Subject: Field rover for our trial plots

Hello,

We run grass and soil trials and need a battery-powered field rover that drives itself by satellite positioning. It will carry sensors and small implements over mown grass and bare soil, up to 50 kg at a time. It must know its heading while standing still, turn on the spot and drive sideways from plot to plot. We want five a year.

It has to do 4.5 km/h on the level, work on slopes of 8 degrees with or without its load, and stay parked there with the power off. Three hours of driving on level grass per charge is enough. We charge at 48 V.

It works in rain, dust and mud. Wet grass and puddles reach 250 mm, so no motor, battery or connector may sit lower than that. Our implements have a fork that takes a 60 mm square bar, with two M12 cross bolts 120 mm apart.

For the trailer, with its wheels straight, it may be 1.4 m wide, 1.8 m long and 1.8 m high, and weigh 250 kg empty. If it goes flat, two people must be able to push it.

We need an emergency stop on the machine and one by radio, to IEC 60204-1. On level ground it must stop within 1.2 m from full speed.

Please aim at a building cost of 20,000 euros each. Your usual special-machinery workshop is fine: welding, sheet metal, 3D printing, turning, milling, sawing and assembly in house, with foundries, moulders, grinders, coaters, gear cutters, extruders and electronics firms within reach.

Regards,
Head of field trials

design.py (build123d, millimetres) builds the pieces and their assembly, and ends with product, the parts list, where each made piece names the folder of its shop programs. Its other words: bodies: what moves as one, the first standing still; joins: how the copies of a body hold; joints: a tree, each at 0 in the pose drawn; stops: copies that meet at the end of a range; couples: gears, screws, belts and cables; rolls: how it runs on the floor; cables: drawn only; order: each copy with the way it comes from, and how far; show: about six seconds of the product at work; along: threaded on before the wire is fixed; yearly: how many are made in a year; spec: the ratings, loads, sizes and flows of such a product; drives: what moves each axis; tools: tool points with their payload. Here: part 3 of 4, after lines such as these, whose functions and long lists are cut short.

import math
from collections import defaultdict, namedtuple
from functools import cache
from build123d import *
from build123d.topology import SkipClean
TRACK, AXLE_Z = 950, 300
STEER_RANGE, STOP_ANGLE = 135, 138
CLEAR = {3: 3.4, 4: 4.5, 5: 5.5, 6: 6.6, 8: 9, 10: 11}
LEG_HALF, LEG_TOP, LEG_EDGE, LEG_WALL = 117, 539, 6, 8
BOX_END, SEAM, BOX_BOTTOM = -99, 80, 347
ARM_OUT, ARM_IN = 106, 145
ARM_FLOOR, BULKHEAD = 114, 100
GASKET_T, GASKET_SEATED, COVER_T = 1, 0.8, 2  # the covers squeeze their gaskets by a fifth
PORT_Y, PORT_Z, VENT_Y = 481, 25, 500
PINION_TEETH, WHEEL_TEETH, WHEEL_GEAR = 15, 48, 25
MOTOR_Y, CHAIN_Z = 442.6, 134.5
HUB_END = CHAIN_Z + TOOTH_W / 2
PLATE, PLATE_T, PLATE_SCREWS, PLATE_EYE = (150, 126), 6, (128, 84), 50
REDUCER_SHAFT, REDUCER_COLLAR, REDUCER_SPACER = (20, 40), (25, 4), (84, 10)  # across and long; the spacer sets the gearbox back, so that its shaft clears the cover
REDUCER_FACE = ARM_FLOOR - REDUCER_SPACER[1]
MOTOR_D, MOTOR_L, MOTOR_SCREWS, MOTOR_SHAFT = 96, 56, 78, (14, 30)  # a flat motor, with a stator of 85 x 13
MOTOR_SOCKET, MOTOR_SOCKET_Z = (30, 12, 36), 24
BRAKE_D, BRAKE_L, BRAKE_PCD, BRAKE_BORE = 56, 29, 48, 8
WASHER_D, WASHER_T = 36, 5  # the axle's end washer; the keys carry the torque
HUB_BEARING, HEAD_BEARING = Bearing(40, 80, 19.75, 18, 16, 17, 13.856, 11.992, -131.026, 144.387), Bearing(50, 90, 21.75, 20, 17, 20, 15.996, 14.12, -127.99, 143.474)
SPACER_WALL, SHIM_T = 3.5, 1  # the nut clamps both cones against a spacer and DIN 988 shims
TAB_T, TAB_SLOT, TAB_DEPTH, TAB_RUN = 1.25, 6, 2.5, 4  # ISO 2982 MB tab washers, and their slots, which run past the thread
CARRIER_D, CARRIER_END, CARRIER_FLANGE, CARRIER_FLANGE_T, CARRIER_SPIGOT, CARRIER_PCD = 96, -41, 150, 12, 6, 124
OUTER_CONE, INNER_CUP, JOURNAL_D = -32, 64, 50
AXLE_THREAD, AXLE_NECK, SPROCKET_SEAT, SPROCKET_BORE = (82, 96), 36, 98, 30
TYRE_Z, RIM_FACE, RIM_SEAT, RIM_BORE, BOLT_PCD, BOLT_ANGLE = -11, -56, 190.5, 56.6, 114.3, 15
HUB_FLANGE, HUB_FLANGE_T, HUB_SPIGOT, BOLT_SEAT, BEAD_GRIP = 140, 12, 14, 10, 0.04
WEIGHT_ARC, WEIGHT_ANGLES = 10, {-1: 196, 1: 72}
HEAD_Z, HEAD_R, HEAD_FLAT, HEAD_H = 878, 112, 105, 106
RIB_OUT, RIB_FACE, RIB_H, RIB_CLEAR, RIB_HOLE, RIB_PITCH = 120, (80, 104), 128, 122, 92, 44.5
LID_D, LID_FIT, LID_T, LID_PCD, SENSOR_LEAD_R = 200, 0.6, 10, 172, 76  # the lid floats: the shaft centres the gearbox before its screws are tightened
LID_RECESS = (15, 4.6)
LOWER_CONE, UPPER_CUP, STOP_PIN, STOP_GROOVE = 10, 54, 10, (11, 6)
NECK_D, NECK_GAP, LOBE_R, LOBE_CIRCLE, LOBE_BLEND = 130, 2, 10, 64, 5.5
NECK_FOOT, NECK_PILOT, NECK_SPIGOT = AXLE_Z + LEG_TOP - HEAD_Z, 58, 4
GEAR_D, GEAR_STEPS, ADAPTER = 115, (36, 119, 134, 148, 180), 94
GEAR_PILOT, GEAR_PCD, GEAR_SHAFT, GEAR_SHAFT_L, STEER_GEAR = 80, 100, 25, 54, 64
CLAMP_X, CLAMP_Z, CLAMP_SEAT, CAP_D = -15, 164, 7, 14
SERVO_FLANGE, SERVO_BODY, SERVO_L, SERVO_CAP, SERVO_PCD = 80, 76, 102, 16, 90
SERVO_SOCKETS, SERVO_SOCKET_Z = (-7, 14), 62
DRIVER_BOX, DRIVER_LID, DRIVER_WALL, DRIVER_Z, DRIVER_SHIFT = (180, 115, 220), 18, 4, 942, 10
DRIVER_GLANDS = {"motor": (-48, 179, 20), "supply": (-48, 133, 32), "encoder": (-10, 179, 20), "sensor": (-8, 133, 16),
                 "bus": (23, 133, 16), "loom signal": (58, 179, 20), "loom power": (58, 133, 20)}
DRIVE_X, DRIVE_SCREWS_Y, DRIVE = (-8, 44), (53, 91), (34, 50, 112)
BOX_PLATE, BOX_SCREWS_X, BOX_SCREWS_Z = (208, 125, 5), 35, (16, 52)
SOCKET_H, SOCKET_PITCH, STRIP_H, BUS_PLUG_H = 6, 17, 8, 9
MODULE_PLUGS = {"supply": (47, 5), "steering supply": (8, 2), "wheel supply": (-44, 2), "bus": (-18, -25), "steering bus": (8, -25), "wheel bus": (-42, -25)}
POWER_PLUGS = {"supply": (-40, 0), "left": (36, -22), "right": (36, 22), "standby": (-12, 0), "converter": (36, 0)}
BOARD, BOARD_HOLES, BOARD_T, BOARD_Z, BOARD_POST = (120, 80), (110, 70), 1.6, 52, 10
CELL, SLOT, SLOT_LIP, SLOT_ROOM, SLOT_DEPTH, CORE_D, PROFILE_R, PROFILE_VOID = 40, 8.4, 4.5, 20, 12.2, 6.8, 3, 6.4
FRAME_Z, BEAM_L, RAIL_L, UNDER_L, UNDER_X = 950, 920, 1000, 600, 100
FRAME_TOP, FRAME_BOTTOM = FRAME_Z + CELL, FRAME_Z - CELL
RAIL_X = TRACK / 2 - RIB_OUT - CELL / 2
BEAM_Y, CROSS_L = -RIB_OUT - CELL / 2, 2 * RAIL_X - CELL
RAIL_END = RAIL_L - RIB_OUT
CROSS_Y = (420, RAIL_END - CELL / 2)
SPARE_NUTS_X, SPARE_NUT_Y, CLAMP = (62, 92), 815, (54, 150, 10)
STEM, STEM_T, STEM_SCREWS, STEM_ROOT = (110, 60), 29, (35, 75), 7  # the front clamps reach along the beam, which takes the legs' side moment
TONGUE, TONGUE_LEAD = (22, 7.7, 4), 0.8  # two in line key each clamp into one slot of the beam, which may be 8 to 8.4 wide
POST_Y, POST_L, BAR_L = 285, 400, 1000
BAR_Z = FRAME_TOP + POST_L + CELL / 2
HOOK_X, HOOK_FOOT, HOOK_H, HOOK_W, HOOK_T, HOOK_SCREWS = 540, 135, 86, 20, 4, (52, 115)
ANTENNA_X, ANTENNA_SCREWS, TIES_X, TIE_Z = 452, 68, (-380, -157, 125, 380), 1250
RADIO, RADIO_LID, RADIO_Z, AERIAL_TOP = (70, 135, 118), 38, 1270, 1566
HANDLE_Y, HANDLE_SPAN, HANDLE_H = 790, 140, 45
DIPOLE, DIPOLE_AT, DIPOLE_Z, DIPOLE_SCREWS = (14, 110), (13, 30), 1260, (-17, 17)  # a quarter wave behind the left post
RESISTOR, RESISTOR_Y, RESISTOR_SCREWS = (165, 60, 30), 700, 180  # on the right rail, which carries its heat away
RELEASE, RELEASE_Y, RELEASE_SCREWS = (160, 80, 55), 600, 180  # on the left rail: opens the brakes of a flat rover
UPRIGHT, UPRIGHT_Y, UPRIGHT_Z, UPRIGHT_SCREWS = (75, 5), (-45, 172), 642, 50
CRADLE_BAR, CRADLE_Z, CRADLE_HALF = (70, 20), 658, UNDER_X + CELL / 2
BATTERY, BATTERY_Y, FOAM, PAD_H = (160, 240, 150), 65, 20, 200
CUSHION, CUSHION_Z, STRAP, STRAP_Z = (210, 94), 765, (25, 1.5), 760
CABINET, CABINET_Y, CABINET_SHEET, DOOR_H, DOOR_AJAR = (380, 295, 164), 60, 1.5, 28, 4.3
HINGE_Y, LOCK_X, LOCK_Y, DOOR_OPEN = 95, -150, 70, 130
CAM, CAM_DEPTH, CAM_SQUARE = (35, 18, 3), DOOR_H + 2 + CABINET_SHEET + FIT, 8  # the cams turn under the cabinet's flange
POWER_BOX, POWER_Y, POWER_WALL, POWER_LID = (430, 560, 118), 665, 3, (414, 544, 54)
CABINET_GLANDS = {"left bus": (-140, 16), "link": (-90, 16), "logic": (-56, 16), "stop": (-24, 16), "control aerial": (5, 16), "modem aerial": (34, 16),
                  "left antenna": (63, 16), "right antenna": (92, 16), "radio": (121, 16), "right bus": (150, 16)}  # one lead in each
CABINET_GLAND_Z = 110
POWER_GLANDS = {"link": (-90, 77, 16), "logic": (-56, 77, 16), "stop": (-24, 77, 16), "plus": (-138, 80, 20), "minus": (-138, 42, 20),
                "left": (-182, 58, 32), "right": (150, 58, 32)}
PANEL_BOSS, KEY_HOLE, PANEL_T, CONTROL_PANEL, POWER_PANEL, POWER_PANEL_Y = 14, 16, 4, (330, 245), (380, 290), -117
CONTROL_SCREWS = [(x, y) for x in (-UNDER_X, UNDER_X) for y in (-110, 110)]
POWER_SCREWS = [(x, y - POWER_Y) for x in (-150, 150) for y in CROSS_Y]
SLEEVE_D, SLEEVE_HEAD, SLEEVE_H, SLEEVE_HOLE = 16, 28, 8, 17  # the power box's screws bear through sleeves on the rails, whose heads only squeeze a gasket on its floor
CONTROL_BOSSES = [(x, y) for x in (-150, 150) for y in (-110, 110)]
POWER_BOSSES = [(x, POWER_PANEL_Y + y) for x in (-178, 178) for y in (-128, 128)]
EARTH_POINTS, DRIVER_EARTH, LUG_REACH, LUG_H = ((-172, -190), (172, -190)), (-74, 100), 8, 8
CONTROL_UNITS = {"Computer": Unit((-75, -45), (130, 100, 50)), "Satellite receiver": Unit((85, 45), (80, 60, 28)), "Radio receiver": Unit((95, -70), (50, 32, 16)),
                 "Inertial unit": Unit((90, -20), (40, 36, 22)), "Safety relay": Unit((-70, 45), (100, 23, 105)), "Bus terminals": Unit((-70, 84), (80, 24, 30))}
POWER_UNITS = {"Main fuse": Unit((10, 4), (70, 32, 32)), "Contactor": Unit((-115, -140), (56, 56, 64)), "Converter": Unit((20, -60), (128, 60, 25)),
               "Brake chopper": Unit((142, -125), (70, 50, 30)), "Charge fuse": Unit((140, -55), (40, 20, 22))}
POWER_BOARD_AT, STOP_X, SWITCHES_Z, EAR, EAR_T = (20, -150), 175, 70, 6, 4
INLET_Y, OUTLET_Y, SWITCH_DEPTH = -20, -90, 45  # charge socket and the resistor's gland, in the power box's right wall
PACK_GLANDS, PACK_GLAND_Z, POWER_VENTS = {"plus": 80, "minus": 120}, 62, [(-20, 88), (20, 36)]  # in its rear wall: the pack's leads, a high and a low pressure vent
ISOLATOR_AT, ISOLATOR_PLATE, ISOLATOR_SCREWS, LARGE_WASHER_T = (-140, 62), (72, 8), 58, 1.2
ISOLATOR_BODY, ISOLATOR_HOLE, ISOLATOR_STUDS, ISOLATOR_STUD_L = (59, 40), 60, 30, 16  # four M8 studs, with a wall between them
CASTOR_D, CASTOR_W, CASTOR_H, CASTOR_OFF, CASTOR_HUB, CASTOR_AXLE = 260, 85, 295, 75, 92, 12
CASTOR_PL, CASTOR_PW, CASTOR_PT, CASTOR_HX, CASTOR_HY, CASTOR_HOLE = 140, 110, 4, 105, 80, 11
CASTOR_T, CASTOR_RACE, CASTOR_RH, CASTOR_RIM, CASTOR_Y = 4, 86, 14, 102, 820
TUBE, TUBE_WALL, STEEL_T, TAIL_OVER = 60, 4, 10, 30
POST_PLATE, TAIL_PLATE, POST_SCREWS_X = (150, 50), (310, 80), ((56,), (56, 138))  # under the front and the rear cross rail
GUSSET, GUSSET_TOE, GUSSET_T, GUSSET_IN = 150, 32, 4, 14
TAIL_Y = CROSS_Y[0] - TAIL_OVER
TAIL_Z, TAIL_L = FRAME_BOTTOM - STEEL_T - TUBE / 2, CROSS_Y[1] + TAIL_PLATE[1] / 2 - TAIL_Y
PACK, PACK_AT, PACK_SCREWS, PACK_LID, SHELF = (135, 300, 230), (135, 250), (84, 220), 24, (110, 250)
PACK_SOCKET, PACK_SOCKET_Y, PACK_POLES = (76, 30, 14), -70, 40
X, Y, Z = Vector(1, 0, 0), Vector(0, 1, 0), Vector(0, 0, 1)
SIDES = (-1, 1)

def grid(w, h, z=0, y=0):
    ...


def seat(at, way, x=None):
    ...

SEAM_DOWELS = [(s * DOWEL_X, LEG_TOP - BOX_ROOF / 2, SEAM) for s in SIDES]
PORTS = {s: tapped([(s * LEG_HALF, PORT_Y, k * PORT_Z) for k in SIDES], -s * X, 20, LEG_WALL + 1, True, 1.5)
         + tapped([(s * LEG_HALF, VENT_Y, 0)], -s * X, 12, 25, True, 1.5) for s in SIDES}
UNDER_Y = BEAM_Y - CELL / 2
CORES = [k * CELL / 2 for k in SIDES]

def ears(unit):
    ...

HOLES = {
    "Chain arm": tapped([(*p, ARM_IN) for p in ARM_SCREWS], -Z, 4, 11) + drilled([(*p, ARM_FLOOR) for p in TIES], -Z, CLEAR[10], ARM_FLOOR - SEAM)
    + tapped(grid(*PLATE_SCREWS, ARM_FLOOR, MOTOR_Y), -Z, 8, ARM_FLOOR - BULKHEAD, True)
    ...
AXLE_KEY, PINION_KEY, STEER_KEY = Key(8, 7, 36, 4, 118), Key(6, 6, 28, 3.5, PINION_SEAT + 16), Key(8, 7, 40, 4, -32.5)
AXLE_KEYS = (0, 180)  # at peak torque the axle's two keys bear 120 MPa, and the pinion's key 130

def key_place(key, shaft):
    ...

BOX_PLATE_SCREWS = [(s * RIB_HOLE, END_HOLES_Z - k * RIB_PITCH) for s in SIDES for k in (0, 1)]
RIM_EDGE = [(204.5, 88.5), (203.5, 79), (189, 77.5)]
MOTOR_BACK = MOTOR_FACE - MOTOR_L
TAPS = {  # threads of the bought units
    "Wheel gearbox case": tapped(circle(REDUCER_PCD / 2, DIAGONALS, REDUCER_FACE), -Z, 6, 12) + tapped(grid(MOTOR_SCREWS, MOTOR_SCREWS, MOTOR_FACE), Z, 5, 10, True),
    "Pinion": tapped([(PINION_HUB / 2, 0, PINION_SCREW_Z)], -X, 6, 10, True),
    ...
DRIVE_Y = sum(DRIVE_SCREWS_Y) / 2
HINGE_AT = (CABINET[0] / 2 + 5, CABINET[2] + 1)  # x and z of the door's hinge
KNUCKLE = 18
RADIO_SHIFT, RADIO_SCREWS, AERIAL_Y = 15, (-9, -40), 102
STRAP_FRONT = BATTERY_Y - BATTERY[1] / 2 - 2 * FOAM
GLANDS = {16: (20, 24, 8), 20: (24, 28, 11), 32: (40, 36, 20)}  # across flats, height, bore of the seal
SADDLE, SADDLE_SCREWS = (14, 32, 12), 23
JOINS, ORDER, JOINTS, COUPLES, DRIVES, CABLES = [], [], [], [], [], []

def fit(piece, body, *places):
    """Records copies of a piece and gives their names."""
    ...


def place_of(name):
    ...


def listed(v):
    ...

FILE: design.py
def put(names, way=None, travel=None):
    return [{"put": list(names), **({"from": listed(way), "travel": travel} if travel else {})}]


def drive(names, travel=40):
    """Steps for screws and the like, each of which comes in along its own axis."""
    ways = defaultdict(list)
    for name in names:
        ways[tuple(listed(place_of(name).z_axis.direction))].append(name)
    return [step for way, group in ways.items() for step in put(group, way, travel)]


def group(name, *steps):
    ORDER.append({"group": name, "steps": [step for some in steps for step in some]})
    return ["@" + name]


def join(kind, some, others):
    JOINS.extend([a, b, kind] for a in some for b in others)


def heads(frame, bores, lift=0):
    """Seats for screws in the given holes, so far above the holes' mouths."""
    return [frame * seat(bore.at - bore.way * lift, -bore.way) for bore in bores]


def of(piece, d, kind="tap", table=HOLES):
    return [bore for bore in table[piece] if bore.d == d and bore.kind == kind]


def slot_nuts(d, points, face, along):
    return fit(f"Slot nut M{d}", "frame", *[seat(Vector(p) - face * SLOT_LIP, face, along) for p in points])


def core_screws(frame, bores):
    """Screws in a profile's cores, whose heads slide under the lips of the next profile."""
    return fit("Core screw", "frame", *heads(frame, bores, SLOT_LIP))


def bearing(kind, fixed, turning, place):
    return fit(f"{kind} bearing cup", fixed, place), fit(f"{kind} bearing cone", turning, place)


def leg_frame(side):
    return seat((side * TRACK / 2, 0, AXLE_Z), -side * X, -side * Y)


def head_frame(side):
    return Pos(side * TRACK / 2, 0, HEAD_Z)


def driver_frame(side):
    return Pos(side * (TRACK / 2 + DRIVER_SHIFT), RIB_OUT + BOX_PLATE[2], DRIVER_Z)


FLIP = Rot(180, 0, 0)
RING_T = 1.5
NAMES = {-1: "left", 1: "right"}
DRIVER_LUG = seat((DRIVER_EARTH[0], DRIVER_WALL + BOARD_POST, DRIVER_EARTH[1]), Y, X)
PANEL_LUGS = [seat((*p, PANEL_T), Z, -Y) for p in EARTH_POINTS]


def earth(*places):
    return drive(fit("Earth lug", "frame", *places), 120) + drive(fit("Earth screw", "frame", *[place * Pos(0, 0, 1) for place in places]), 120)


def wheel_module(side):
    """Builds one module aside, and gives its group."""
    hand, leg, head, inboard = NAMES[side], leg_frame(side), head_frame(side), -side * X
    steer, wheel, pinion, rotor, servo = (f"{hand} {part}" for part in ("leg", "wheel", "pinion", "wheel rotor", "steering rotor"))
    motor = leg * Pos(0, MOTOR_Y, 0)

    carrier, axle = fit("Hub carrier", steer, leg), fit("Axle", wheel, leg)
    outer = bearing("Hub", steer, wheel, leg * Pos(0, 0, OUTER_CONE + HUB_BEARING.width) * FLIP)
    inner = bearing("Hub", steer, wheel, leg * Pos(0, 0, INNER_CUP))
    seal = fit("Hub seal", steer, leg * Pos(0, 0, CARRIER_END))
    join("press", outer[0] + inner[0] + seal, carrier)
    join("press", outer[1] + inner[1], axle)  # a tube bears on each cone's own ring, so that no pressing force goes through the rollers
    tab = leg * Pos(0, 0, INNER_CUP + HUB_BEARING.width)
    hub = group(f"{hand} hub", put(carrier), put(inner[0], inboard, 80), put(sum(outer, []), -inboard, 40), put(seal, -inboard, 20), put(axle, -inboard, 190),
                put(fit("Hub spacer", wheel, leg * Pos(0, 0, OUTER_CONE + HUB_BEARING.cone)), inboard, 160),
                put(fit("Hub shim", wheel, tab * Pos(0, 0, -HUB_BEARING.cone - SHIM_T)), inboard, 80), put(inner[1], inboard, 80),
                put(fit("Hub tab washer", wheel, tab), inboard, 70), put(fit("Hub nut", wheel, tab * Pos(0, 0, TAB_T)), inboard, 70),
                drive(fit("Axle key", wheel, *[leg * Rot(0, 0, a) * key_place(AXLE_KEY, SPROCKET_BORE) for a in AXLE_KEYS]), 12))

    case, output, stage = fit("Wheel gearbox case", steer, motor), fit("Wheel gearbox output", pinion, motor), fit("Wheel gearbox input", rotor, motor)
    stator, shaft = fit("Wheel motor stator", steer, motor), fit("Wheel motor rotor", rotor, motor)
    brake = fit("Brake body", steer, motor), fit("Brake disc", rotor, motor)
    join("press", stage + brake[1], shaft)  # the gearbox grips the motor's shaft with its clamp hub, and the brake disc is keyed
    plate, small = motor * Pos(0, 0, ARM_FLOOR), fit("Pinion", pinion, motor)
    gearmotor = group(f"{hand} gearmotor", put(case + output + stage), put(stator + shaft, -inboard, 40),
                      drive(fit("Motor screw", steer, *heads(motor, of("Wheel gearbox case", 5, table=TAPS), 10))),
                      put(sum(brake, []), -inboard, 30), drive(fit("Brake screw", steer, *heads(motor, TAPS["Wheel motor stator"], BRAKE_L))),
                      put(fit("Pinion key", pinion, motor * key_place(PINION_KEY, REDUCER_SHAFT[0])), -side * Y, 12),
                      put(fit("Gearbox spacer", steer, motor * Pos(0, 0, REDUCER_FACE)), inboard, 50), put(fit("Motor plate", steer, plate), inboard, 40),
                      drive(fit("Countersunk screw M6x25", steer, *heads(plate, HOLES["Motor plate"]))),
                      put(small, inboard, 45), drive(fit("Pinion screw", pinion, *heads(motor, TAPS["Pinion"])), 70))

    box, arm = fit("Motor box", steer, leg), fit("Chain arm", steer, leg)
    dowels = fit("Seam dowel", steer, *[leg * Pos(x, y, z - 10) for x, y, z in SEAM_DOWELS])
    join("press", dowels, box)
    neck, spindle = fit("Neck", steer, head), fit("Steering shaft", steer, head)
    stop = fit("Stop pin", steer, head * Pos(0, LOBE_CIRCLE, -NECK_GAP - 13.5))
    clock = fit("Neck dowel", steer, head * Pos(0, -LOBE_CIRCLE, NECK_FOOT - 8))
    join("press", stop + clock, neck)
    pivot = group(f"{hand} pivot", put(neck), put(stop, Z, 20), put(clock, -Z, 20), put(spindle, Z, 30),
                  drive(fit("Shaft screw", steer, *heads(head, [b for b in HOLES["Neck"] if b.counterbore and b.way == Z], -10))))

    housing = fit("Steering housing", "frame", head)
    lower = bearing("Steering", "frame", steer, head * Pos(0, 0, LOWER_CONE + HEAD_BEARING.width) * FLIP)
    upper = bearing("Steering", "frame", steer, head * Pos(0, 0, UPPER_CUP))
    lip = fit("Steering seal", "frame", head * Pos(0, 0, 0.5))
    join("press", lower[0] + upper[0] + lip, housing)
    vent, filler = of("Steering housing", 12)[1:2], of("Steering housing", 12)[2:]
    bearings = group(f"{hand} housing", put(housing), put(sum(lower, []), -Z, 40), put(lip, -Z, 20),
                     put(fit("Home sensor", "frame", head * Pos(0, LOBE_CIRCLE, STOP_GROOVE[1])), Z, 130),
                     drive(fit("Small sealing ring", "frame", *heads(head, vent + filler))),
                     drive(fit("Breather", "frame", *heads(head, vent, RING_T)) + fit("Small plug", "frame", *heads(head, filler, RING_T))))

    gear, lid = head * Pos(0, 0, HEAD_H), head * Pos(0, 0, HEAD_H - LID_T)
    top = gear * Pos(0, 0, GEAR_STEPS[-1])
    case_at = gear * Rot(0, 0, 45 - 45 * side)  # the clamp screw's cap faces inboard on the left, forward on the right
    shell = [fit(f"Steering gearbox {part}", "frame", case_at)[0] for part in ("flange", "ring", "adapter")]
    turner, sun = fit("Steering gearbox output", steer, gear), fit("Steering gearbox input", servo, case_at)
    windings, magnet = fit("Steering motor stator", "frame", top), fit("Steering motor rotor", servo, top)
    join("clamp", sun, magnet)
    cap = fit("Adapter cap", "frame", case_at * seat((CLAMP_X, -ADAPTER / 2, CLAMP_Z), -Y))
    join("press", cap, shell[-1:])
    stack = group(f"{hand} steering drive", put(shell + turner + sun), put(windings + magnet, Z, 45),
                  drive(fit("Cap screw M5x16", servo, case_at * seat((CLAMP_X, -CLAMP_SEAT, CLAMP_Z), -Y)), 70), drive(cap, 15),
                  drive(fit("Motor screw", "frame", *heads(gear, TAPS["Steering gearbox adapter"], 10))), put(fit("Gearbox lid", "frame", lid), -Z, 60),
                  drive(fit("Gearbox screw", "frame", *heads(gear, TAPS["Steering gearbox flange"], LID_T))), drive(fit("Gland M16", "frame", *heads(lid, of("Gearbox lid", 16))), 12),
                  put(fit("Steering key", steer, gear * key_place(STEER_KEY, GEAR_SHAFT)), X, 12))

    rim, tyre = fit("Rim", wheel, leg), fit("Tyre", wheel, leg * Pos(0, 0, TYRE_Z))
    join("press", tyre, rim)  # air pressure seats the beads
    clip = leg * Pos(0, 0, TYRE_Z) * (FLIP if side < 0 else Pos()) * Rot(0, 0, -WEIGHT_ANGLES[side])
    weight, flange = fit("Wheel weight", wheel, clip * Rot(0, 0, -WEIGHT_ARC / 2)), Vector(RIM_EDGE[0]) - Vector(RIM_EDGE[1])
    join("clamp", weight, rim)
    road = group(f"{hand} road wheel", put(rim + tyre), put(weight, (clip.x_axis.direction * flange.X + clip.z_axis.direction * flange.Y).normalized(), 15))

    front, rear = PORTS[side], PORTS[-side]
    big = fit("Wheel sprocket", wheel, leg)
    chain = fit("Chain", steer, leg * Pos(0, 0, CHAIN_Z))
    back = head * seat((0, RIB_OUT + (BOX_PLATE[2] if side > 0 else 0), 0), -side * Y, side * X)
    driver, lock = driver_frame(side), head * Pos(0, 0, UPPER_CUP + HEAD_BEARING.width)
    board = driver * seat((0, DRIVER_WALL + BOARD_POST, BOARD_Z), Y, -X)
    base = [driver * seat((s * BOX_SCREWS_X, DRIVER_WALL, z), Y) for s in SIDES for z in BOX_SCREWS_Z]
    # The seam, the carrier's flange, the neck, the gearbox lid and their screws go together with sealant
    module = group(
        f"{hand} module", put(box), put(dowels, inboard, 20), put(arm, inboard, 30), drive(fit("Seam screw", steer, *heads(leg, of("Chain arm", CLEAR[10], "drill"))), 70),
        put(hub, -inboard, 50), drive(fit("Cap screw M8x20", steer, *heads(leg, of("Chain arm", CLEAR[8], "drill")))),
        put(gearmotor, inboard, 250), drive(fit("Washer M8", steer, *heads(leg, of("Chain arm", 8), PLATE_T))),
        drive(fit("Cap screw M8x20", steer, *heads(leg, of("Chain arm", 8), PLATE_T + 1.6))),
        put(big, inboard, 45), put(fit("End washer", wheel, leg * Pos(0, 0, HUB_END)), inboard, 15), drive(fit("Locking screw", wheel, leg * Pos(0, 0, HUB_END + WASHER_T))),
        [{"put": chain, "in_place": "opened"}],
        drive(fit("Large sealing ring", steer, *heads(leg, front[:2])) + fit("Small sealing ring", steer, *heads(leg, front[2:] + rear[2:]))),
        drive(fit("Large plug", steer, *heads(leg, front[:2], RING_T)) + fit("Small plug", steer, *heads(leg, front[2:], RING_T))
              + fit("Loom gland", steer, *heads(leg, rear[:2])) + fit("Release socket", steer, *heads(leg, rear[2:], RING_T))),
        put(fit("Arm gasket", steer, leg * Pos(0, 0, ARM_IN)), inboard, 10), put(fit("Arm cover", steer, leg * Pos(0, 0, ARM_IN + GASKET_SEATED)), inboard, 10),
        put(fit("Box gasket", steer, leg * Pos(0, 0, BOX_END - GASKET_T)), -inboard, 10), put(fit("Box cover", steer, leg * Pos(0, 0, BOX_END - GASKET_SEATED - COVER_T)), -inboard, 10),
        drive(fit("Cover screw", steer, *heads(leg, of("Chain arm", 4) + of("Motor box", 4), GASKET_SEATED + COVER_T)), 20),
        put(pivot, Z, 20), drive(fit("Neck screw", steer, *heads(head, [b for b in HOLES["Neck"] if b.counterbore and b.way == -Z], -9)), 50),
        put(bearings, Z, 100), put(fit("Steering spacer", steer, head * Pos(0, 0, LOWER_CONE + HEAD_BEARING.cone)), Z, 100),
        put(fit("Steering shim", steer, lock * Pos(0, 0, -HEAD_BEARING.cone - SHIM_T)), Z, 80), put(sum(upper, []), Z, 80),
        put(fit("Steering tab washer", steer, lock), Z, 60), put(fit("Steering nut", steer, lock * Pos(0, 0, TAB_T)), Z, 60),
        put(stack, Z, 90), drive(fit("Lid screw", "frame", *heads(lid, [b for b in HOLES["Gearbox lid"] if b.counterbore], -LID_RECESS[1]))),
        put(fit("Box plate", "frame", back), Y, 10), drive(fit("Button screw M8x16", "frame", *[head * seat((x, RIB_OUT + BOX_PLATE[2], z), Y) for x, z in BOX_PLATE_SCREWS])),
        put(fit("Driver box", "frame", driver), Y, 10),
        drive(fit("Drive sealing ring", "frame", *base), 120), drive(fit("Cap screw M5x10", "frame", *[place * Pos(0, 0, 1) for place in base]), 120), earth(driver * DRIVER_LUG),
        [step for d in GLANDS for step in drive(fit(f"Gland M{d}", "frame", *heads(driver, of("Driver box", d, table=TAPS))), 12)],
        put(fit("Module board", "frame", board), Y, 100), drive(fit("Board screw", "frame", *heads(driver, of("Driver box", 3, table=TAPS), BOARD_T)), 100),
        put(fit("Servo drive", "frame", *[driver * Pos(x, 0, DRIVER_BOX[2] - DRIVER_WALL) for x in DRIVE_X]), Y, 80),
        drive(fit("Drive sealing ring", "frame", *[driver * Pos(x, y, DRIVER_BOX[2]) for x in DRIVE_X for y in DRIVE_SCREWS_Y])),
        drive(fit("Cap screw M5x12", "frame", *[driver * Pos(x, y, DRIVER_BOX[2] + 1) for x in DRIVE_X for y in DRIVE_SCREWS_Y])),
        put(road, -inboard, 220), drive(fit("Wheel bolt", wheel, *heads(leg, of("Axle", 12), BOLT_SEAT)), 60))

    at_axle, at_motor, upright = listed(leg.position), listed(motor.position), listed(head.position)
    JOINTS.extend([
        {"name": f"{hand} steering", "type": "hinge", "on": "frame", "moves": steer, "at": upright, "axis": [0, 0, 1], "range": [-STEER_RANGE, STEER_RANGE]},
        {"name": servo, "type": "hinge", "on": "frame", "moves": servo, "at": upright, "axis": [0, 0, 1]},
        {"name": wheel, "type": "hinge", "on": steer, "moves": wheel, "at": at_axle, "axis": [1, 0, 0]},
        {"name": pinion, "type": "hinge", "on": steer, "moves": pinion, "at": at_motor, "axis": [1, 0, 0]},
        {"name": rotor, "type": "hinge", "on": steer, "moves": rotor, "at": at_motor, "axis": [1, 0, 0]}])
    COUPLES.extend([
        {"follows": servo, "drive": f"{hand} steering", "ratio": STEER_GEAR, "between": sun + turner, "unit": True},
        {"follows": pinion, "drive": wheel, "between": small + big, "belt": chain[0]},
        {"follows": rotor, "drive": pinion, "ratio": WHEEL_GEAR, "between": stage + output, "unit": True}])
    DRIVES.extend([  # steering: 2.39 N m x 64, limited by the gearbox; 3000 rpm. Wheel: 1.15 and 3.3 N m x 80 x 0.9; 3750 rpm
        {"joint": f"{hand} steering", "by": windings + magnet, "rated": 120, "peak": 190, "speed": 280, "brake": False},
        {"joint": wheel, "by": stator + shaft, "rated": 80, "peak": 230, "speed": 280, "brake": True}])
    return module


RESISTOR_FRAME = seat((CROSS_L / 2, RESISTOR_Y, FRAME_Z), -X, Y)


def frame():
    """Profiles slide together on their core screws; slot nuts go in from the open ends first."""
    spares = [(s * x, UNDER_Y, FRAME_Z + c) for s in SIDES for x in SPARE_NUTS_X for c in CORES]
    stems = [(s * (CROSS_L / 2 - x), -RIB_OUT, FRAME_Z + c) for s in SIDES for x in STEM_SCREWS for c in CORES]
    lugs = [RESISTOR_FRAME * Pos(p) for p in grid(RESISTOR_SCREWS, CELL)]
    steps = put(fit("Front beam", "frame", seat((-BEAM_L / 2, BEAM_Y, FRAME_Z), X, Y)))
    steps += put(slot_nuts(8, [(s * UNDER_X, BEAM_Y, FRAME_BOTTOM) for s in SIDES], -Z, X) + slot_nuts(8, spares, -Y, X) + slot_nuts(8, stems, Y, X), X, BEAM_L)
    steps += drive(fit("Set screw", "frame", *[seat(Vector(p) + Y * (SLOT_DEPTH - 10), -Y) for p in spares]))
    for s in SIDES:
        place = seat((s * RAIL_X, -RIB_OUT, FRAME_Z), Y, -X)
        steps += put(group(f"{NAMES[s]} side rail", put(fit("Side rail", "frame", place)), drive(core_screws(place, of("Side rail", 8)))), s * X, BEAM_L / 2 - RAIL_X + CELL)
        outer = [Vector(s * (RAIL_X + CELL / 2), SPARE_NUT_Y, FRAME_Z + c) for c in CORES]
        steps += put(slot_nuts(8, outer, s * X, Y), Y, 100) + drive(fit("Set screw", "frame", *[seat(p - s * X * (SLOT_DEPTH - 10), s * X) for p in outer]))
    for y, below in zip(CROSS_Y, ((*POST_SCREWS_X[0], UNDER_X), POST_SCREWS_X[1])):
        place = seat((-CROSS_L / 2, y, FRAME_Z), X, Y)
        if y > RESISTOR_Y:
            steps += put(slot_nuts(6, [lug.position for lug in lugs], -X, Y), Y, RAIL_END - CROSS_Y[0])
        steps += put(group(
            f"cross rail at {y:.0f}", put(fit("Cross rail", "frame", place)),
            put(slot_nuts(8, [(x, y, FRAME_TOP) for x, at in POWER_SCREWS if at == y - POWER_Y], Z, X)
                + slot_nuts(8, [(s * x, y, FRAME_BOTTOM) for s in SIDES for x in below], -Z, X), X, CROSS_L),
            drive(core_screws(place, HOLES["Cross rail"]))), Y, RAIL_END - y + 40)
    steps += put(fit("Brake resistor", "frame", RESISTOR_FRAME), -X, 20) + drive(fit("Button screw M6x12", "frame", *[lug * Pos(0, 0, EAR_T) for lug in lugs]))
    under = FRAME_BOTTOM - CELL
    for s in SIDES:
        steps += put(group(f"{NAMES[s]} under rail", put(fit("Under rail", "frame", seat((s * UNDER_X, UNDER_Y, under + CELL / 2), Y, -X))),
                           put(slot_nuts(8, [(s * UNDER_X, CABINET_Y + y, FRAME_BOTTOM) for x, y in CONTROL_SCREWS if x == s * UNDER_X], Z, Y)
                               + slot_nuts(8, [(s * CRADLE_HALF, y + k * UPRIGHT_SCREWS / 2, under + CELL / 2) for y in UPRIGHT_Y for k in SIDES], s * X, Y), Y, UNDER_L)), -Z, 20)
    feet = [(s * UNDER_X, y, under) for s in SIDES for y in (BEAM_Y, CROSS_Y[0])]
    steps += drive(fit("Thick washer", "frame", *[seat(p, -Z) for p in feet])) + drive(fit("Cap screw M8x55", "frame", *[seat(Vector(p) - Z * 4, -Z) for p in feet]), 60)
    grips = [(s * RAIL_X, HANDLE_Y + k * HANDLE_SPAN / 2, FRAME_BOTTOM) for s in SIDES for k in SIDES]
    steps += put(slot_nuts(8, grips, -Z, Y), Y, 200) + put(fit("Handle", "frame", *[seat((s * RAIL_X, HANDLE_Y, FRAME_BOTTOM), -Z, Y) for s in SIDES]), -Z, 20)
    return steps + drive(fit("Cap screw M8x20", "frame", *[seat(Vector(p) - Z * 10, -Z) for p in grips]), 70)


RADIO_FRAME, DIPOLE_FRAME = Pos(RAIL_X, POST_Y + CELL, RADIO_Z), Pos(-RAIL_X, POST_Y + CELL, DIPOLE_Z)


def gantry():
    steps, top, low = [], BAR_Z + CELL / 2, BAR_Z - CELL / 2
    tabs = {-1: [DIPOLE_FRAME.position + Z * z for z in DIPOLE_SCREWS], 1: [RADIO_FRAME.position + Z * z for z in RADIO_SCREWS]}
    for s in SIDES:
        place = Pos(s * RAIL_X, POST_Y, FRAME_TOP)
        post = fit("Gantry post", "frame", place)
        steps += put(group(f"{NAMES[s]} post", put(post), put(slot_nuts(6, tabs[s], Y, Z), Z, 200), drive(core_screws(place, HOLES["Gantry post"]))), Y, RAIL_END - POST_Y + 60)
    bar = fit("Gantry bar", "frame", seat((-BAR_L / 2, POST_Y, BAR_Z), X, Z))
    ears_at = [(s * ANTENNA_X + k * ANTENNA_SCREWS / 2, POST_Y + CELL / 2, top) for s in SIDES for k in SIDES]
    steps += put(bar, X, BAR_L) + put(slot_nuts(4, ears_at, Z, X), X, BAR_L)
    steps += put(fit("Antenna", "frame", *[Pos(s * ANTENNA_X, POST_Y + CELL / 2, top) for s in SIDES]), Z, 10) + drive(fit("Cap screw M4x16", "frame", *[Pos(Vector(p) + Z * 6) for p in ears_at]))
    for s in SIDES:
        feet = [(s * (HOOK_X - x), POST_Y - CELL / 2, low) for x in HOOK_SCREWS]
        steps += put(slot_nuts(6, feet, -Z, X), s * X, 120) + put(fit("Cable hook", "frame", seat((s * HOOK_X, POST_Y - CELL / 2, low - HOOK_T), Z, s * X)), -Z, 20)
        steps += drive(fit("Button screw M6x12", "frame", *[seat(Vector(p) - Z * HOOK_T, -Z) for p in feet]))
    radio = fit("Radio stop case", "frame", RADIO_FRAME) + fit("Radio stop lid", "frame", RADIO_FRAME) + fit("Aerial", "frame", RADIO_FRAME * Pos(RADIO_SHIFT - 5, AERIAL_Y, RADIO[2]))
    steps += put(radio, Y, 20) + drive(fit("Button screw M6x16", "frame", *[seat(p + Y * 6, Y) for p in tabs[1]]))
    steps += put(fit("Control aerial", "frame", DIPOLE_FRAME), Y, 20) + drive(fit("Button screw M6x12", "frame", *[seat(p + Y * EAR_T, Y) for p in tabs[-1]]))
    ties, band = fit("Cable tie", "frame", *[seat((x, POST_Y, BAR_Z), X, -Z) for x in TIES_X]), fit("Cable tie", "frame", Pos(RAIL_X, POST_Y, TIE_Z) * Rot(0, 0, 180))
    join("tie", ties, bar)
    join("tie", band, post)
    return steps + [{"put": ties + band, "in_place": "tied"}]


def release_pack():
    """Stands on the left side rail, behind the gantry; its slot nuts go in from the rail's open end."""
    place = seat((-RAIL_X, RELEASE_Y, FRAME_TOP), Z, Y)
    lugs = [place * Pos(s * RELEASE_SCREWS / 2, 0, 0) for s in SIDES]
    return (put(slot_nuts(6, [lug.position for lug in lugs], Z, Y), Y, 400) + put(fit("Release pack", "frame", place), Z, 20)
            + drive(fit("Button screw M6x12", "frame", *[lug * Pos(0, 0, EAR_T) for lug in lugs])))


PACK_FRAME = Pos(PACK_AT[0], CASTOR_Y + PACK_AT[1], CASTOR_H + STEEL_T)


def tail():
    post, foot = fit("Castor post", "frame", Pos(0, CASTOR_Y, CASTOR_H + STEEL_T)), fit("Castor foot", "frame", Pos(0, CASTOR_Y, CASTOR_H))
    beam = fit("Tail beam", "frame", seat((0, TAIL_Y, TAIL_Z), Y, X))
    plates = [fit(piece, "frame", Pos(0, y, FRAME_BOTTOM - STEEL_T))[0] for piece, y in zip(("Post plate", "Tail plate"), CROSS_Y)]
    gussets = fit("Post gusset", "frame", *[seat((x, CASTOR_Y + TUBE / 2 - GUSSET_IN, TAIL_Z + TUBE / 2 - GUSSET_IN), X, -Y) for x in (-TUBE / 2 - GUSSET_T, TUBE / 2)])
    join("weld", post, foot + beam + gussets)  # MAG fillet welds
    join("weld", beam, plates + gussets)
    under = Pos(0, CASTOR_Y, CASTOR_H)
    castor, bolts = under * Rot(0, 0, -90), grid(CASTOR_HY, CASTOR_HX)
    JOINTS.extend([{"name": "castor swivel", "type": "hinge", "on": "frame", "moves": "castor fork", "at": listed(under.position), "axis": [0, 0, 1]},
                   {"name": "castor wheel", "type": "hinge", "on": "castor fork", "moves": "castor wheel", "at": [0, CASTOR_Y + CASTOR_OFF, CASTOR_D / 2], "axis": [1, 0, 0]}])
    return (put(group("castor post", put(post), put(foot, -Z, 10), put(beam, Z, 10), put(gussets[:1], -X, 10), put(gussets[1:], X, 10), put(plates, Z, 10)), -Z, 20)
            + drive(fit("Cap screw M8x20", "frame", *[seat((s * x, y, FRAME_BOTTOM - STEEL_T), -Z) for y, row in zip(CROSS_Y, POST_SCREWS_X) for x in row for s in SIDES]))
            + put(fit("Castor plate", "frame", castor) + fit("Castor fork", "castor fork", castor) + fit("Castor wheel", "castor wheel", castor) + fit("Castor rim", "castor wheel", castor), -X, 200)
            + [step for s in SIDES for step in put(fit("Castor nut", "frame", *[under * Pos(x, y, -CASTOR_PT) * FLIP for x, y, _ in bolts if s * x > 0]), s * X, 40)]
            + drive(fit("Castor screw", "frame", *[under * Pos(x, y, STEEL_T) for x, y, _ in bolts]))
            + put(fit("Rear battery", "frame", PACK_FRAME), Z, 20) + drive(fit("Pack screw", "frame", *heads(PACK_FRAME, TAPS["Rear battery"], STEEL_T))))


CABINET_FRAME, POWER_FRAME = Pos(0, CABINET_Y, FRAME_BOTTOM), Pos(0, POWER_Y, FRAME_TOP)
CONTROL_DECK, POWER_DECK = CABINET_FRAME * Pos(0, 0, CABINET_SHEET + PANEL_BOSS), POWER_FRAME * Pos(0, 0, POWER_WALL + PANEL_BOSS)
POWER_BOARD = POWER_DECK * Pos(*POWER_BOARD_AT, PANEL_T + BOARD_POST)
ISOLATOR, STOP_BUTTON = (POWER_FRAME * seat((x, POWER_BOX[1] / 2, z), Y, X) for x, z in (ISOLATOR_AT, (STOP_X, SWITCHES_Z)))
INLET = POWER_FRAME * seat((POWER_BOX[0] / 2, INLET_Y, SWITCHES_Z), X, Y)


def sealed_screws(piece, places):
    return put(fit("Bonded seal", "frame", *places), Z, 200) + drive(fit(piece, "frame", *[place * Pos(0, 0, 1) for place in places]), 200)


def panel(name, deck, bosses, units):
    """Fits an enclosure's panel and its devices."""
    steps = put(fit(name, "frame", deck), Z, 200)
    steps += drive(fit("Cap screw M5x14", "frame", *[deck * Pos(*p, PANEL_T) for p in bosses]), 200)
    steps += put([fit(piece, "frame", deck * Pos(*unit.at, PANEL_T))[0] for piece, unit in units.items()], Z, 200)
    return steps + drive(fit("Cap screw M4x8", "frame", *[deck * Pos(Vector(p) + Z * EAR_T) for unit in units.values() for p in ears(unit)]), 200)

def enclosures():
    cabinet = fit("Cabinet", "frame", CABINET_FRAME)
    hinge = CABINET_FRAME * Pos(HINGE_AT[0], 0, HINGE_AT[1])
    ajar = hinge * Rot(0, DOOR_AJAR, 0) * Pos(-HINGE_AT[0], 0, -HINGE_AT[1])
    pins = fit("Hinge pin", "frame", *[hinge * seat((0, s * (HINGE_Y - KNUCKLE), 0), s * Y) for s in SIDES])
    join("press", pins, cabinet)
    JOINTS.append({"name": "door", "type": "hinge", "on": "frame", "moves": "door", "at": listed(hinge.position), "axis": [0, 1, 0], "range": [-DOOR_AJAR, DOOR_OPEN], "holds_by": "posed"})
    steps = put(cabinet, Z, 100) + drive(fit("Gland M16", "frame", *heads(CABINET_FRAME, of("Cabinet", 16, table=TAPS))), 12)
    steps += sealed_screws("Cap screw M8x14", [CABINET_FRAME * Pos(*p, CABINET_SHEET) for p in CONTROL_SCREWS]) + panel("Control panel", CONTROL_DECK, CONTROL_BOSSES, CONTROL_UNITS)
    door, up = put(fit("Cabinet door", "door", ajar)), ajar.z_axis.direction
    for name, place in zip(("front lock", "rear lock"), [ajar * Pos(bore.at) for bore in TAPS["Cabinet door"]]):
        lock = fit("Door lock", "door", place) + fit("Lock insert", name, place)
        door += put(lock, up, 40) + put(fit("Lock cam", name, place), -up, 10) + drive(fit("Button screw M6x12", name, place * Pos(0, 0, -CAM_DEPTH - CAM[2]) * FLIP))
        JOINTS.append({"name": name, "type": "hinge", "on": "door", "moves": name, "at": listed(place.position), "axis": [round(c, 6) for c in up], "range": [0, 90],
                       "after": {"door": -DOOR_AJAR}, "holds_by": lock})
    steps += put(group("door", door), Z, 40) + drive(pins, 40)
    feet = [POWER_FRAME * Pos(*p) for p in POWER_SCREWS]
    steps += put(fit("Power box", "frame", POWER_FRAME), Z, 20) + put(fit("Sleeve gasket", "frame", *[foot * Pos(0, 0, POWER_WALL) for foot in feet]), Z, 200)
    steps += put(fit("Box sleeve", "frame", *feet), Z, 200) + sealed_screws("Cap screw M8x20", [foot * Pos(0, 0, SLEEVE_H) for foot in feet])
    corners = [ISOLATOR * Pos(p) for p in grid(ISOLATOR_SCREWS, ISOLATOR_SCREWS)]
    steps += drive(fit("Isolator", "frame", ISOLATOR), 70) + drive(fit("Motor screw", "frame", *[corner * Pos(0, 0, ISOLATOR_PLATE[1]) for corner in corners]))
    steps += drive(fit("Large washer M5", "frame", *[corner * Pos(0, 0, -POWER_WALL) * FLIP for corner in corners]), 70)
    steps += drive(fit("Isolator nut", "frame", *[corner * Pos(0, 0, -POWER_WALL - LARGE_WASHER_T) * FLIP for corner in corners]), 70)
    steps += panel("Power panel", POWER_DECK, POWER_BOSSES, POWER_UNITS) + earth(*[POWER_DECK * lug for lug in PANEL_LUGS])
    posts = of("Power panel", 3)
    steps += drive(fit("Standoff", "frame", *heads(POWER_DECK, posts)), 120) + put(fit("Power board", "frame", POWER_BOARD), Z, 120)
    steps += drive(fit("Board screw", "frame", *heads(POWER_DECK, posts, BOARD_POST + BOARD_T)), 120)
    steps += [step for d in GLANDS for step in drive(fit(f"Gland M{d}", "frame", *heads(POWER_FRAME, of("Power box", d, table=TAPS))), 12)]
    steps += drive(fit("Breather", "frame", *heads(POWER_FRAME, of("Power box", 12, table=TAPS))), 12)
    steps += drive(fit("Stop button", "frame", STOP_BUTTON) + fit("Charge socket", "frame", INLET), 60)
    steps += drive(fit("Switch nut", "frame", *[place * Pos(0, 0, -POWER_WALL) * FLIP for place in (STOP_BUTTON, INLET)]), 50)
    for driver in map(driver_frame, SIDES):  # these lids go on once the modules' leads are on their terminals
        steps += put(fit("Driver lid", "frame", driver), Y, 4) + drive(fit("Motor screw", "frame", *heads(driver, of("Driver box", 5, table=TAPS), DRIVER_LID - 8)))
    steps += put(fit("Power lid", "frame", POWER_FRAME * Pos(0, 0, POWER_BOX[2])), Z, 20)
    return steps + drive(fit("Motor screw", "frame", *heads(POWER_FRAME, of("Power box", 5, table=TAPS)[:4], 10)), 70)


def cradle():
    """The padded cradle stays on the frame; the battery slides in from the front, and the strap holds it."""
    floor = CRADLE_Z + CRADLE_BAR[1] / 2
    flats = [seat((s * (CRADLE_HALF + UPRIGHT[1] / 2), y, UPRIGHT_Z), Z, -s * Y) for s in SIDES for y in UPRIGHT_Y]
    uprights, bars = fit("Cradle upright", "frame", *flats), fit("Cradle bar", "frame", *[seat((0, y, CRADLE_Z), X, Y) for y in UPRIGHT_Y])
    screws = lambda piece, d: drive(fit(piece, "frame", *[p for flat in flats for p in heads(flat, of("Cradle upright", CLEAR[d], "drill"))]), 25)
    pack = fit("Battery", "frame", Pos(0, BATTERY_Y, floor + FOAM))
    bottom = fit("Floor pad", "frame", Pos(0, BATTERY_Y, floor))
    sides = fit("Side pad", "frame", *[seat((x, BATTERY_Y, floor), X, Y) for x in (-CRADLE_HALF, CRADLE_HALF - FOAM)])
    liners = fit("Side pad", "frame", *[seat((x, BATTERY_Y, floor), X, Y) for x in (FOAM - CRADLE_HALF, CRADLE_HALF - 2 * FOAM)])
    ends = fit("End pad", "frame", *[seat((0, BATTERY_Y + s * BATTERY[1] / 2, floor), s * Y, -s * X) for s in SIDES])
    cushion = fit("Cushion", "frame", seat((0, STRAP_FRONT + FOAM, CUSHION_Z), -Y, X))
    strap, buckle = fit("Strap", "frame", Pos(0, 0, STRAP_Z)), fit("Buckle", "frame", seat((-CRADLE_HALF - UPRIGHT[1] - STRAP[1], UPRIGHT_Y[0], STRAP_Z), -X, Y))
    join("glue", bottom, bars + ends[1:])  # double-sided tape
    join("glue", sides[:1], uprights[:2] + liners[:1])
    join("glue", sides[1:], uprights[2:] + liners[1:])
    join("glue", cushion, ends[:1])
    join("tie", strap, uprights + cushion)
    join("rests", pack, bottom)
    padded = group("cradle", put(bars), put(uprights[:2], -X, 10), put(uprights[2:], X, 10), screws("Countersunk screw M6", 6),
                   put(bottom, Z, 260), put(sides, Z, 260), put(liners, Z, 260), put(ends[1:], Z, 260))
    return (put(padded, -Z, 60) + screws("Button screw M8x16", 8) + put(pack, -Y, 480) + put(ends[:1], -Y, 20) + put(cushion, -Y, 10)
            + [{"put": strap, "in_place": "tied"}] + put(buckle, -X, 15))


def clamps(side):
    """Four screws pass over and under the side rail into the module's ribs."""
    plate = seat((side * (CROSS_L / 2 - CLAMP[2] / 2), RIB_HOLE, FRAME_Z), Z, side * Y)
    corner = seat((side * CROSS_L / 2, -RIB_OUT, FRAME_Z), Y, -side * X)
    keyed = [{"put": fit("Corner clamp", "frame", corner), "path": [[0, TONGUE[2] + 2, 0], [0, 0, 120]]}]
    return (put(fit("Clamp plate", "frame", plate), Z, 120) + keyed + drive(fit("Clamp screw", "frame", *heads(plate, HOLES["Clamp plate"])), 75)
            + [step for place in heads(corner, HOLES["Corner clamp"][-2:]) for step in drive(fit("Clamp screw", "frame", place), 75)]
            + drive(fit("Cap screw M8x40", "frame", *heads(corner, HOLES["Corner clamp"][:-2])), 70))


STEPS = frame() + gantry() + release_pack() + tail()
for side in SIDES:
    STEPS += put(wheel_module(side), side * X, 60) + clamps(side)
STEPS += enclosures() + cradle()
ORDER += STEPS


# ---------------------------------------------------------------- wiring

Way = namedtuple("Way", "at way body", defaults=(None, "frame"))
BLACK_LEAD, ORANGE_LEAD, GREEN_LEAD, YELLOW_LEAD, EARTH_LEAD = "#1c1d20 rubber", "#f08a28 plastic", "#1fae6a plastic", "#e8d81c plastic", "#b8d428 plastic"
WHITE_LEAD = "#e8e8e4 plastic"
LOOM_POWER, LOOM_SIGNAL, LOOM_D = "#9c4a28 plastic", "#1e3028 plastic", 11  # orange and green cables in black braid


def cable(d, finish, *stations):
    """A station is a point on the frame, or a Way where the direction or the body matters."""
    ways = [s if isinstance(s, Way) else Way(Vector(s)) for s in stations]
    runs = [(b.at - a.at).normalized() for a, b in zip(ways, ways[1:])]
    CABLES.append({"d": d, "finish": finish, "through": [[w.body, listed(w.at), listed(w.way or (runs[k - 1] + runs[k]).normalized())] for k, w in enumerate(ways)]})


def at(frame, point, way=None, body="frame"):
    origin = (frame * Pos(point)).position
    return Way(origin, way and (frame * Pos(Vector(point) + way)).position - origin, body)


def back(*ways):
    return [w._replace(way=w.way and -w.way) for w in ways[::-1]]


def out_of(frame, mouth, way, d, shift=(0, 0, 0), body="frame", saddle=0):
    """Outward through a gland whose shoulder lies at the mouth."""
    return [at(frame, Vector(mouth) + shift + way * k, way, body) for k in (-8, GLANDS[d][1] + saddle)]


def out_of_driver(side, name, shift=(0, 0, 0)):
    x, z, d = DRIVER_GLANDS[name]
    return out_of(driver_frame(side), (x, 0, z), -Y, d, shift)


def out_of_cabinet(name):
    x, d = CABINET_GLANDS[name]
    return out_of(CABINET_FRAME, (x, CABINET[1] / 2, CABINET_GLAND_Z), Y, d)


def into_cabinet(name):
    """A lead from the gantry dips under its gland and rises into it, so that rain drips off it."""
    mouth, *inside = back(*out_of_cabinet(name))
    return [mouth.at + p for p in DRIP_LOOP] + [mouth, *inside]


def out_of_power(name, shift=(0, 0, 0)):
    x, z, d = POWER_GLANDS[name]
    return out_of(POWER_FRAME, (x, -POWER_BOX[1] / 2, z), -Y, d, shift)


def terminal(name, x):
    deck, unit = (CONTROL_DECK, CONTROL_UNITS[name]) if name in CONTROL_UNITS else (POWER_DECK, POWER_UNITS[name])
    return at(deck, (unit.at[0] + x, unit.at[1], PANEL_T + unit.size[2] + STRIP_H), Z)


def pack_lead(name, pole):
    """From the traction pack's socket up behind the post, and into the power box."""
    x, plug = PACK_GLANDS[name], at(PACK_FRAME, (pole * PACK_POLES / 2, PACK_SOCKET_Y, PACK[2] + PACK_SOCKET[2]), Z)
    return [plug, *[(x, y, z) for y, z in PACK_WAY], *back(*out_of(POWER_FRAME, (x, POWER_BOX[1] / 2, PACK_GLAND_Z), Y, 20))]


def power_plug(name, shift=0):
    u, v = POWER_PLUGS[name]
    return at(POWER_BOARD, (u + shift, v, BOARD_T), Z)


def pin(device, x=0, y=0):
    """A terminal on the back of a 22 mm panel device."""
    return at(device, (x, y, -SWITCH_DEPTH), -Z)


def stud(across, row):
    """One of the isolator's studs: the upper two switch the traction pack, the lower two the control pack."""
    return at(ISOLATOR, (across * ISOLATOR_STUDS / 2, -row * ISOLATOR_STUDS / 2, -ISOLATOR_BODY[1] - ISOLATOR_STUD_L), -Z)


def barrel(lug):
    return at(lug, (LUG_REACH, 0, LUG_H), Z)


def jumper(d, finish, a, b, rise):
    """An arch between two terminals that face up."""
    middle = (a.at + b.at) / 2
    cable(d, finish, a, (middle.X, middle.Y, max(a.at.Z, b.at.Z) + rise), *back(b))


# The looms' middle lines, from the driver box over the hook, once round, and down to the leg.
LOOMS = {
    -1: [(-414, 45, 1125), (-414, 20, 1190), (-440, 62, 1268), (-475, 104, 1324), (-508, 159, 1375), (-519, 265, 1413), (-545, 328, 1390), (-572, 338, 1318), (-560, 296, 1252),
         (-520, 242, 1228), (-487, 188, 1262), (-482, 166, 1328), (-510, 198, 1377), (-519, 265, 1399), (-550, 318, 1370), (-594, 316, 1305), (-584, 325, 1240), (-555, 335, 1161),
         (-530, 330, 1060), (-505, 285, 896)],
    1: [(548, 45, 1112), (548, -10, 1150), (544, -12, 1215), (540, 21, 1267), (534, 77, 1325), (526, 172, 1384), (519, 265, 1413), (516, 328, 1378), (508, 336, 1312), (515, 308, 1258),
        (535, 262, 1240), (555, 218, 1271), (560, 204, 1328), (538, 218, 1380), (519, 265, 1400), (522, 332, 1402), (496, 388, 1324), (472, 395, 1160), (474, 362, 1000), (482, 292, 880)]}
# Behind the leg each loom hangs in a bight, inboard of the steering axis and up again, which the leg takes up as it steers
BIGHT = [(-8, 272, 780), (8, 278, 655), (62, 282, 572), (116, 280, 645)]
# Ties round a loom, or round its loop and the strand beside it: the middle, the ways along and across the strands, the width and the height.
LOOM_TIES = [((-582, 327, 1310), Z, (8, 5, 0), 56, 28), ((-556, 330, 1366), (5, -2, 8), Y, 42, 32), ((-505, 173, 1371), (-4, 7, 6), (8, 13, -17), 50, 36),
             ((531, 106, 1346), (-1, 12, 8), X, 28, 18)]
# From the driver box round the steering gearbox, over the side rail and behind the cabinet.
SUPPLY_WAYS = {-1: [(-540, 52, 1052), (-538, 58, 1008), (-502, 100, 996), (-442, 102, 1004), (-388, 102, 1024), (-345, 150, 1006), (-290, 220, 1002), (-215, 295, 1035)],
               1: [(428, 52, 1058), (392, 44, 1018), (340, 46, 1002), (285, 70, 992), (258, 170, 990), (195, 285, 1022)]}
BOARD_WAYS = {-1: [(-140, 442, 1046), (-50, 442, 1046), (28, 468, 1074)], 1: [(132, 455, 1068), (84, 516, 1080)]}  # inside the power box
BUS_INSIDE = {-1: [(-128, 166, 1008)], 1: [(132, 168, 992), (20, 166, 984), (-22, 152, 1000)]}  # inside the cabinet
BUS_WAYS = {-1: [(-452, 72, 1062), (-420, 48, 1032), (-378, 26, 1002), (-320, 28, 996), (-258, 85, 985), (-232, 190, 1000), (-188, 262, 1015)],
            1: [(496, 76, 1062), (455, 70, 1030), (415, 30, 1004), (345, 12, 999), (275, 35, 990), (228, 170, 1000), (192, 256, 1018)]}
# Down the gantry's posts.
ANTENNA_WAYS = {-1: [(-432, 358, 1426), (-375, 338, 1398), (-350, 330, 1340), (-349, 329, 1240), (-348, 331, 1110), (-342, 340, 1040), (-314, 358, 1002), (-240, 366, 970), (20, 362, 966)],
                1: [(440, 360, 1414), (416, 330, 1368), (385, 305, 1345), (364, 300, 1300), (362, 300, 1220), (363, 308, 1110), (360, 342, 1040), (310, 362, 1000), (250, 362, 970), (135, 356, 966)]}
DIPOLE_WAY = [(-325, 340, 1200), (-324, 336, 1070), (-298, 342, 1002), (-240, 348, 968), (-30, 344, 966)]
DRIP_LOOP, PACK_WAY = [(0, 76, -48), (0, 32, -12)], [(1010, 800), (1016, 990), (1006, 1038)]


def module_wiring(side):
    hand, driver, head, leg = NAMES[side], driver_frame(side), head_frame(side), leg_frame(side)
    steer, motor = f"{hand} leg", head * Pos(0, 0, HEAD_H + GEAR_STEPS[-1])
    board = {name: at(driver, (-u, DRIVER_WALL + BOARD_POST + BOARD_T + BUS_PLUG_H * (name == "bus"), BOARD_Z + v), Y) for name, (u, v) in MODULE_PLUGS.items()}
    under = lambda x, row, k: at(driver, (x + row * SOCKET_PITCH / 2, DRIVE_Y + k * SOCKET_PITCH, DRIVER_BOX[2] - DRIVER_WALL - DRIVE[2] - SOCKET_H), -Z)
    inside = lambda *points: [at(driver, p) for p in points]
    socket = lambda x: at(motor, (x, SERVO_BODY / 2 + 8, SERVO_SOCKET_Z - 11), Z)
    sockets = MOTOR_Y + MOTOR_D / 2 + 3  # of the wheel motor

    cable(12, BLACK_LEAD, board["supply"], at(driver, (-48, 58, 94)), *out_of_driver(side, "supply", -3 * Z), *SUPPLY_WAYS[side], *back(*out_of_power(hand, -3 * Z)),
          *BOARD_WAYS[side], *back(power_plug(hand)))
    cable(5, EARTH_LEAD, barrel(driver * DRIVER_LUG), at(driver, (-60, 42, 122)), *out_of_driver(side, "supply", 6 * Z), *[Vector(p) + (-4 * side, -9, 9) for p in SUPPLY_WAYS[side]],
          *back(*out_of_power(hand, 6 * Z)), (side * 172 - 4, 440, 1056), *back(barrel(POWER_DECK * PANEL_LUGS[side > 0])))
    cable(7, GREEN_LEAD, board["bus"], at(driver, (18, 62, 80)), *out_of_driver(side, "bus"), *BUS_WAYS[side], *back(*out_of_cabinet(f"{hand} bus")),
          *BUS_INSIDE[side], *back(terminal("Bus terminals", 28 * side)))
    for x, axis in zip(DRIVE_X, ("steering", "wheel")):
        cable(7, BLACK_LEAD, board[f"{axis} supply"], *back(under(x, -1, -1)))
        cable(5, GREEN_LEAD, board[f"{axis} bus"], *back(under(x, 1, 0)))
    cable(9, BLACK_LEAD, under(DRIVE_X[0], -1, 1), *inside((-45, 90, 68), (-72, 82, 112), (-56, 46, 168)), *out_of_driver(side, "motor"),
          at(head, (-32 + 8 * side, 66, 247)), at(head, (-10, 55, 276)), socket(SERVO_SOCKETS[0]))
    cable(7, BLACK_LEAD, under(DRIVE_X[0], 1, 1), *inside((10, 66, 70), (12, 40, 104), (0, 34, 158)), *out_of_driver(side, "encoder"), at(head, (4 + 6 * side, 67, 262)), socket(SERVO_SOCKETS[1]))
    cable(4, YELLOW_LEAD, under(DRIVE_X[0], -1, 0), *inside((-24, 54, 82), (-24, 38, 104), (-14, 28, 127)), *out_of_driver(side, "sensor"), at(head, (-6 + 4 * side, 82, 178)),
          *back(*out_of(head, (0, SENSOR_LEAD_R, HEAD_H), Z, 16)), at(head, (0, LOBE_CIRCLE, STOP_GROOVE[1] + 50), -Z))

    for name, finish, k in (("loom power", LOOM_POWER, 1), ("loom signal", LOOM_SIGNAL, -1)):
        gap, z = k * (LOOM_D / 2 + 0.5), -k * PORT_Z
        port = out_of(leg, (-side * LEG_HALF, PORT_Y, z), -side * X, 20, body=steer, saddle=SADDLE[2])
        line = [Vector(p) + X * side * gap for p in LOOMS[side]]
        line[0] += Z * (-24 if k > 0 else 6)
        bight = [Vector(side * (TRACK / 2 - u), y + gap, height) + X * side * gap * (height > AXLE_Z + PORT_Y - 10) for u, y, height in BIGHT]
        turns = [((62, 60, 66), (1, -3, 0)), ((70, 34, 98), Z)] if k > 0 else [((54, 82, 46), (3, -1, 0)), ((77, 62, 82), (0, -1, 4)), ((75, 46, 146), (0, -1, 4))]
        loop = [at(driver, p, Vector(way).normalized()) for p, way in turns]
        cable(LOOM_D, finish, under(DRIVE_X[1], k, 1), *loop, *out_of_driver(side, name), *line, *bight,
              at(leg, (-side * (250 + gap), PORT_Y - 32, 78 - gap), body=steer), at(leg, (-side * 200, PORT_Y - 2, z + 14), body=steer), *back(*port),
              at(leg, (-side * 62, sockets + 3 * (k < 0), (z + MOTOR_BACK + MOTOR_SOCKET_Z - 9 * k) / 2), body=steer),
              at(leg, (-side * MOTOR_SOCKET[0] / 2, sockets, MOTOR_BACK + MOTOR_SOCKET_Z - 9 * k), side * X, steer))
    cable(3, BLACK_LEAD, at(leg, (0, sockets, MOTOR_BACK + MOTOR_SOCKET_Z - MOTOR_SOCKET[2] / 2), -Z, steer), at(leg, (0, sockets - 3, MOTOR_BACK - 12), body=steer),
          at(leg, (0, MOTOR_Y + BRAKE_D / 2, MOTOR_BACK - 22), -Y, steer))
    cable(3, BLACK_LEAD, at(leg, (-side * (LEG_HALF + RING_T - 10), VENT_Y, 0), side * X, steer), at(leg, (-side * 85, VENT_Y + 3, -4), body=steer),
          at(leg, (-side * 42, VENT_Y + 14, MOTOR_BACK + 10), body=steer), at(leg, (-side * 14, VENT_Y, MOTOR_BACK - 20), body=steer),
          at(leg, (-side * 8, MOTOR_Y + BRAKE_D / 2 - 1.2, MOTOR_BACK - 22), -Y, steer))

    cable(5, BLACK_LEAD, Way(Vector(side * ANTENNA_X, POST_Y + CELL + 9, BAR_Z + CELL / 2 + 8), Y), *ANTENNA_WAYS[side], *into_cabinet(f"{hand} antenna"),
          (78 + 12 * side, 135, 1010), *back(terminal("Satellite receiver", -7 + 12 * side)))
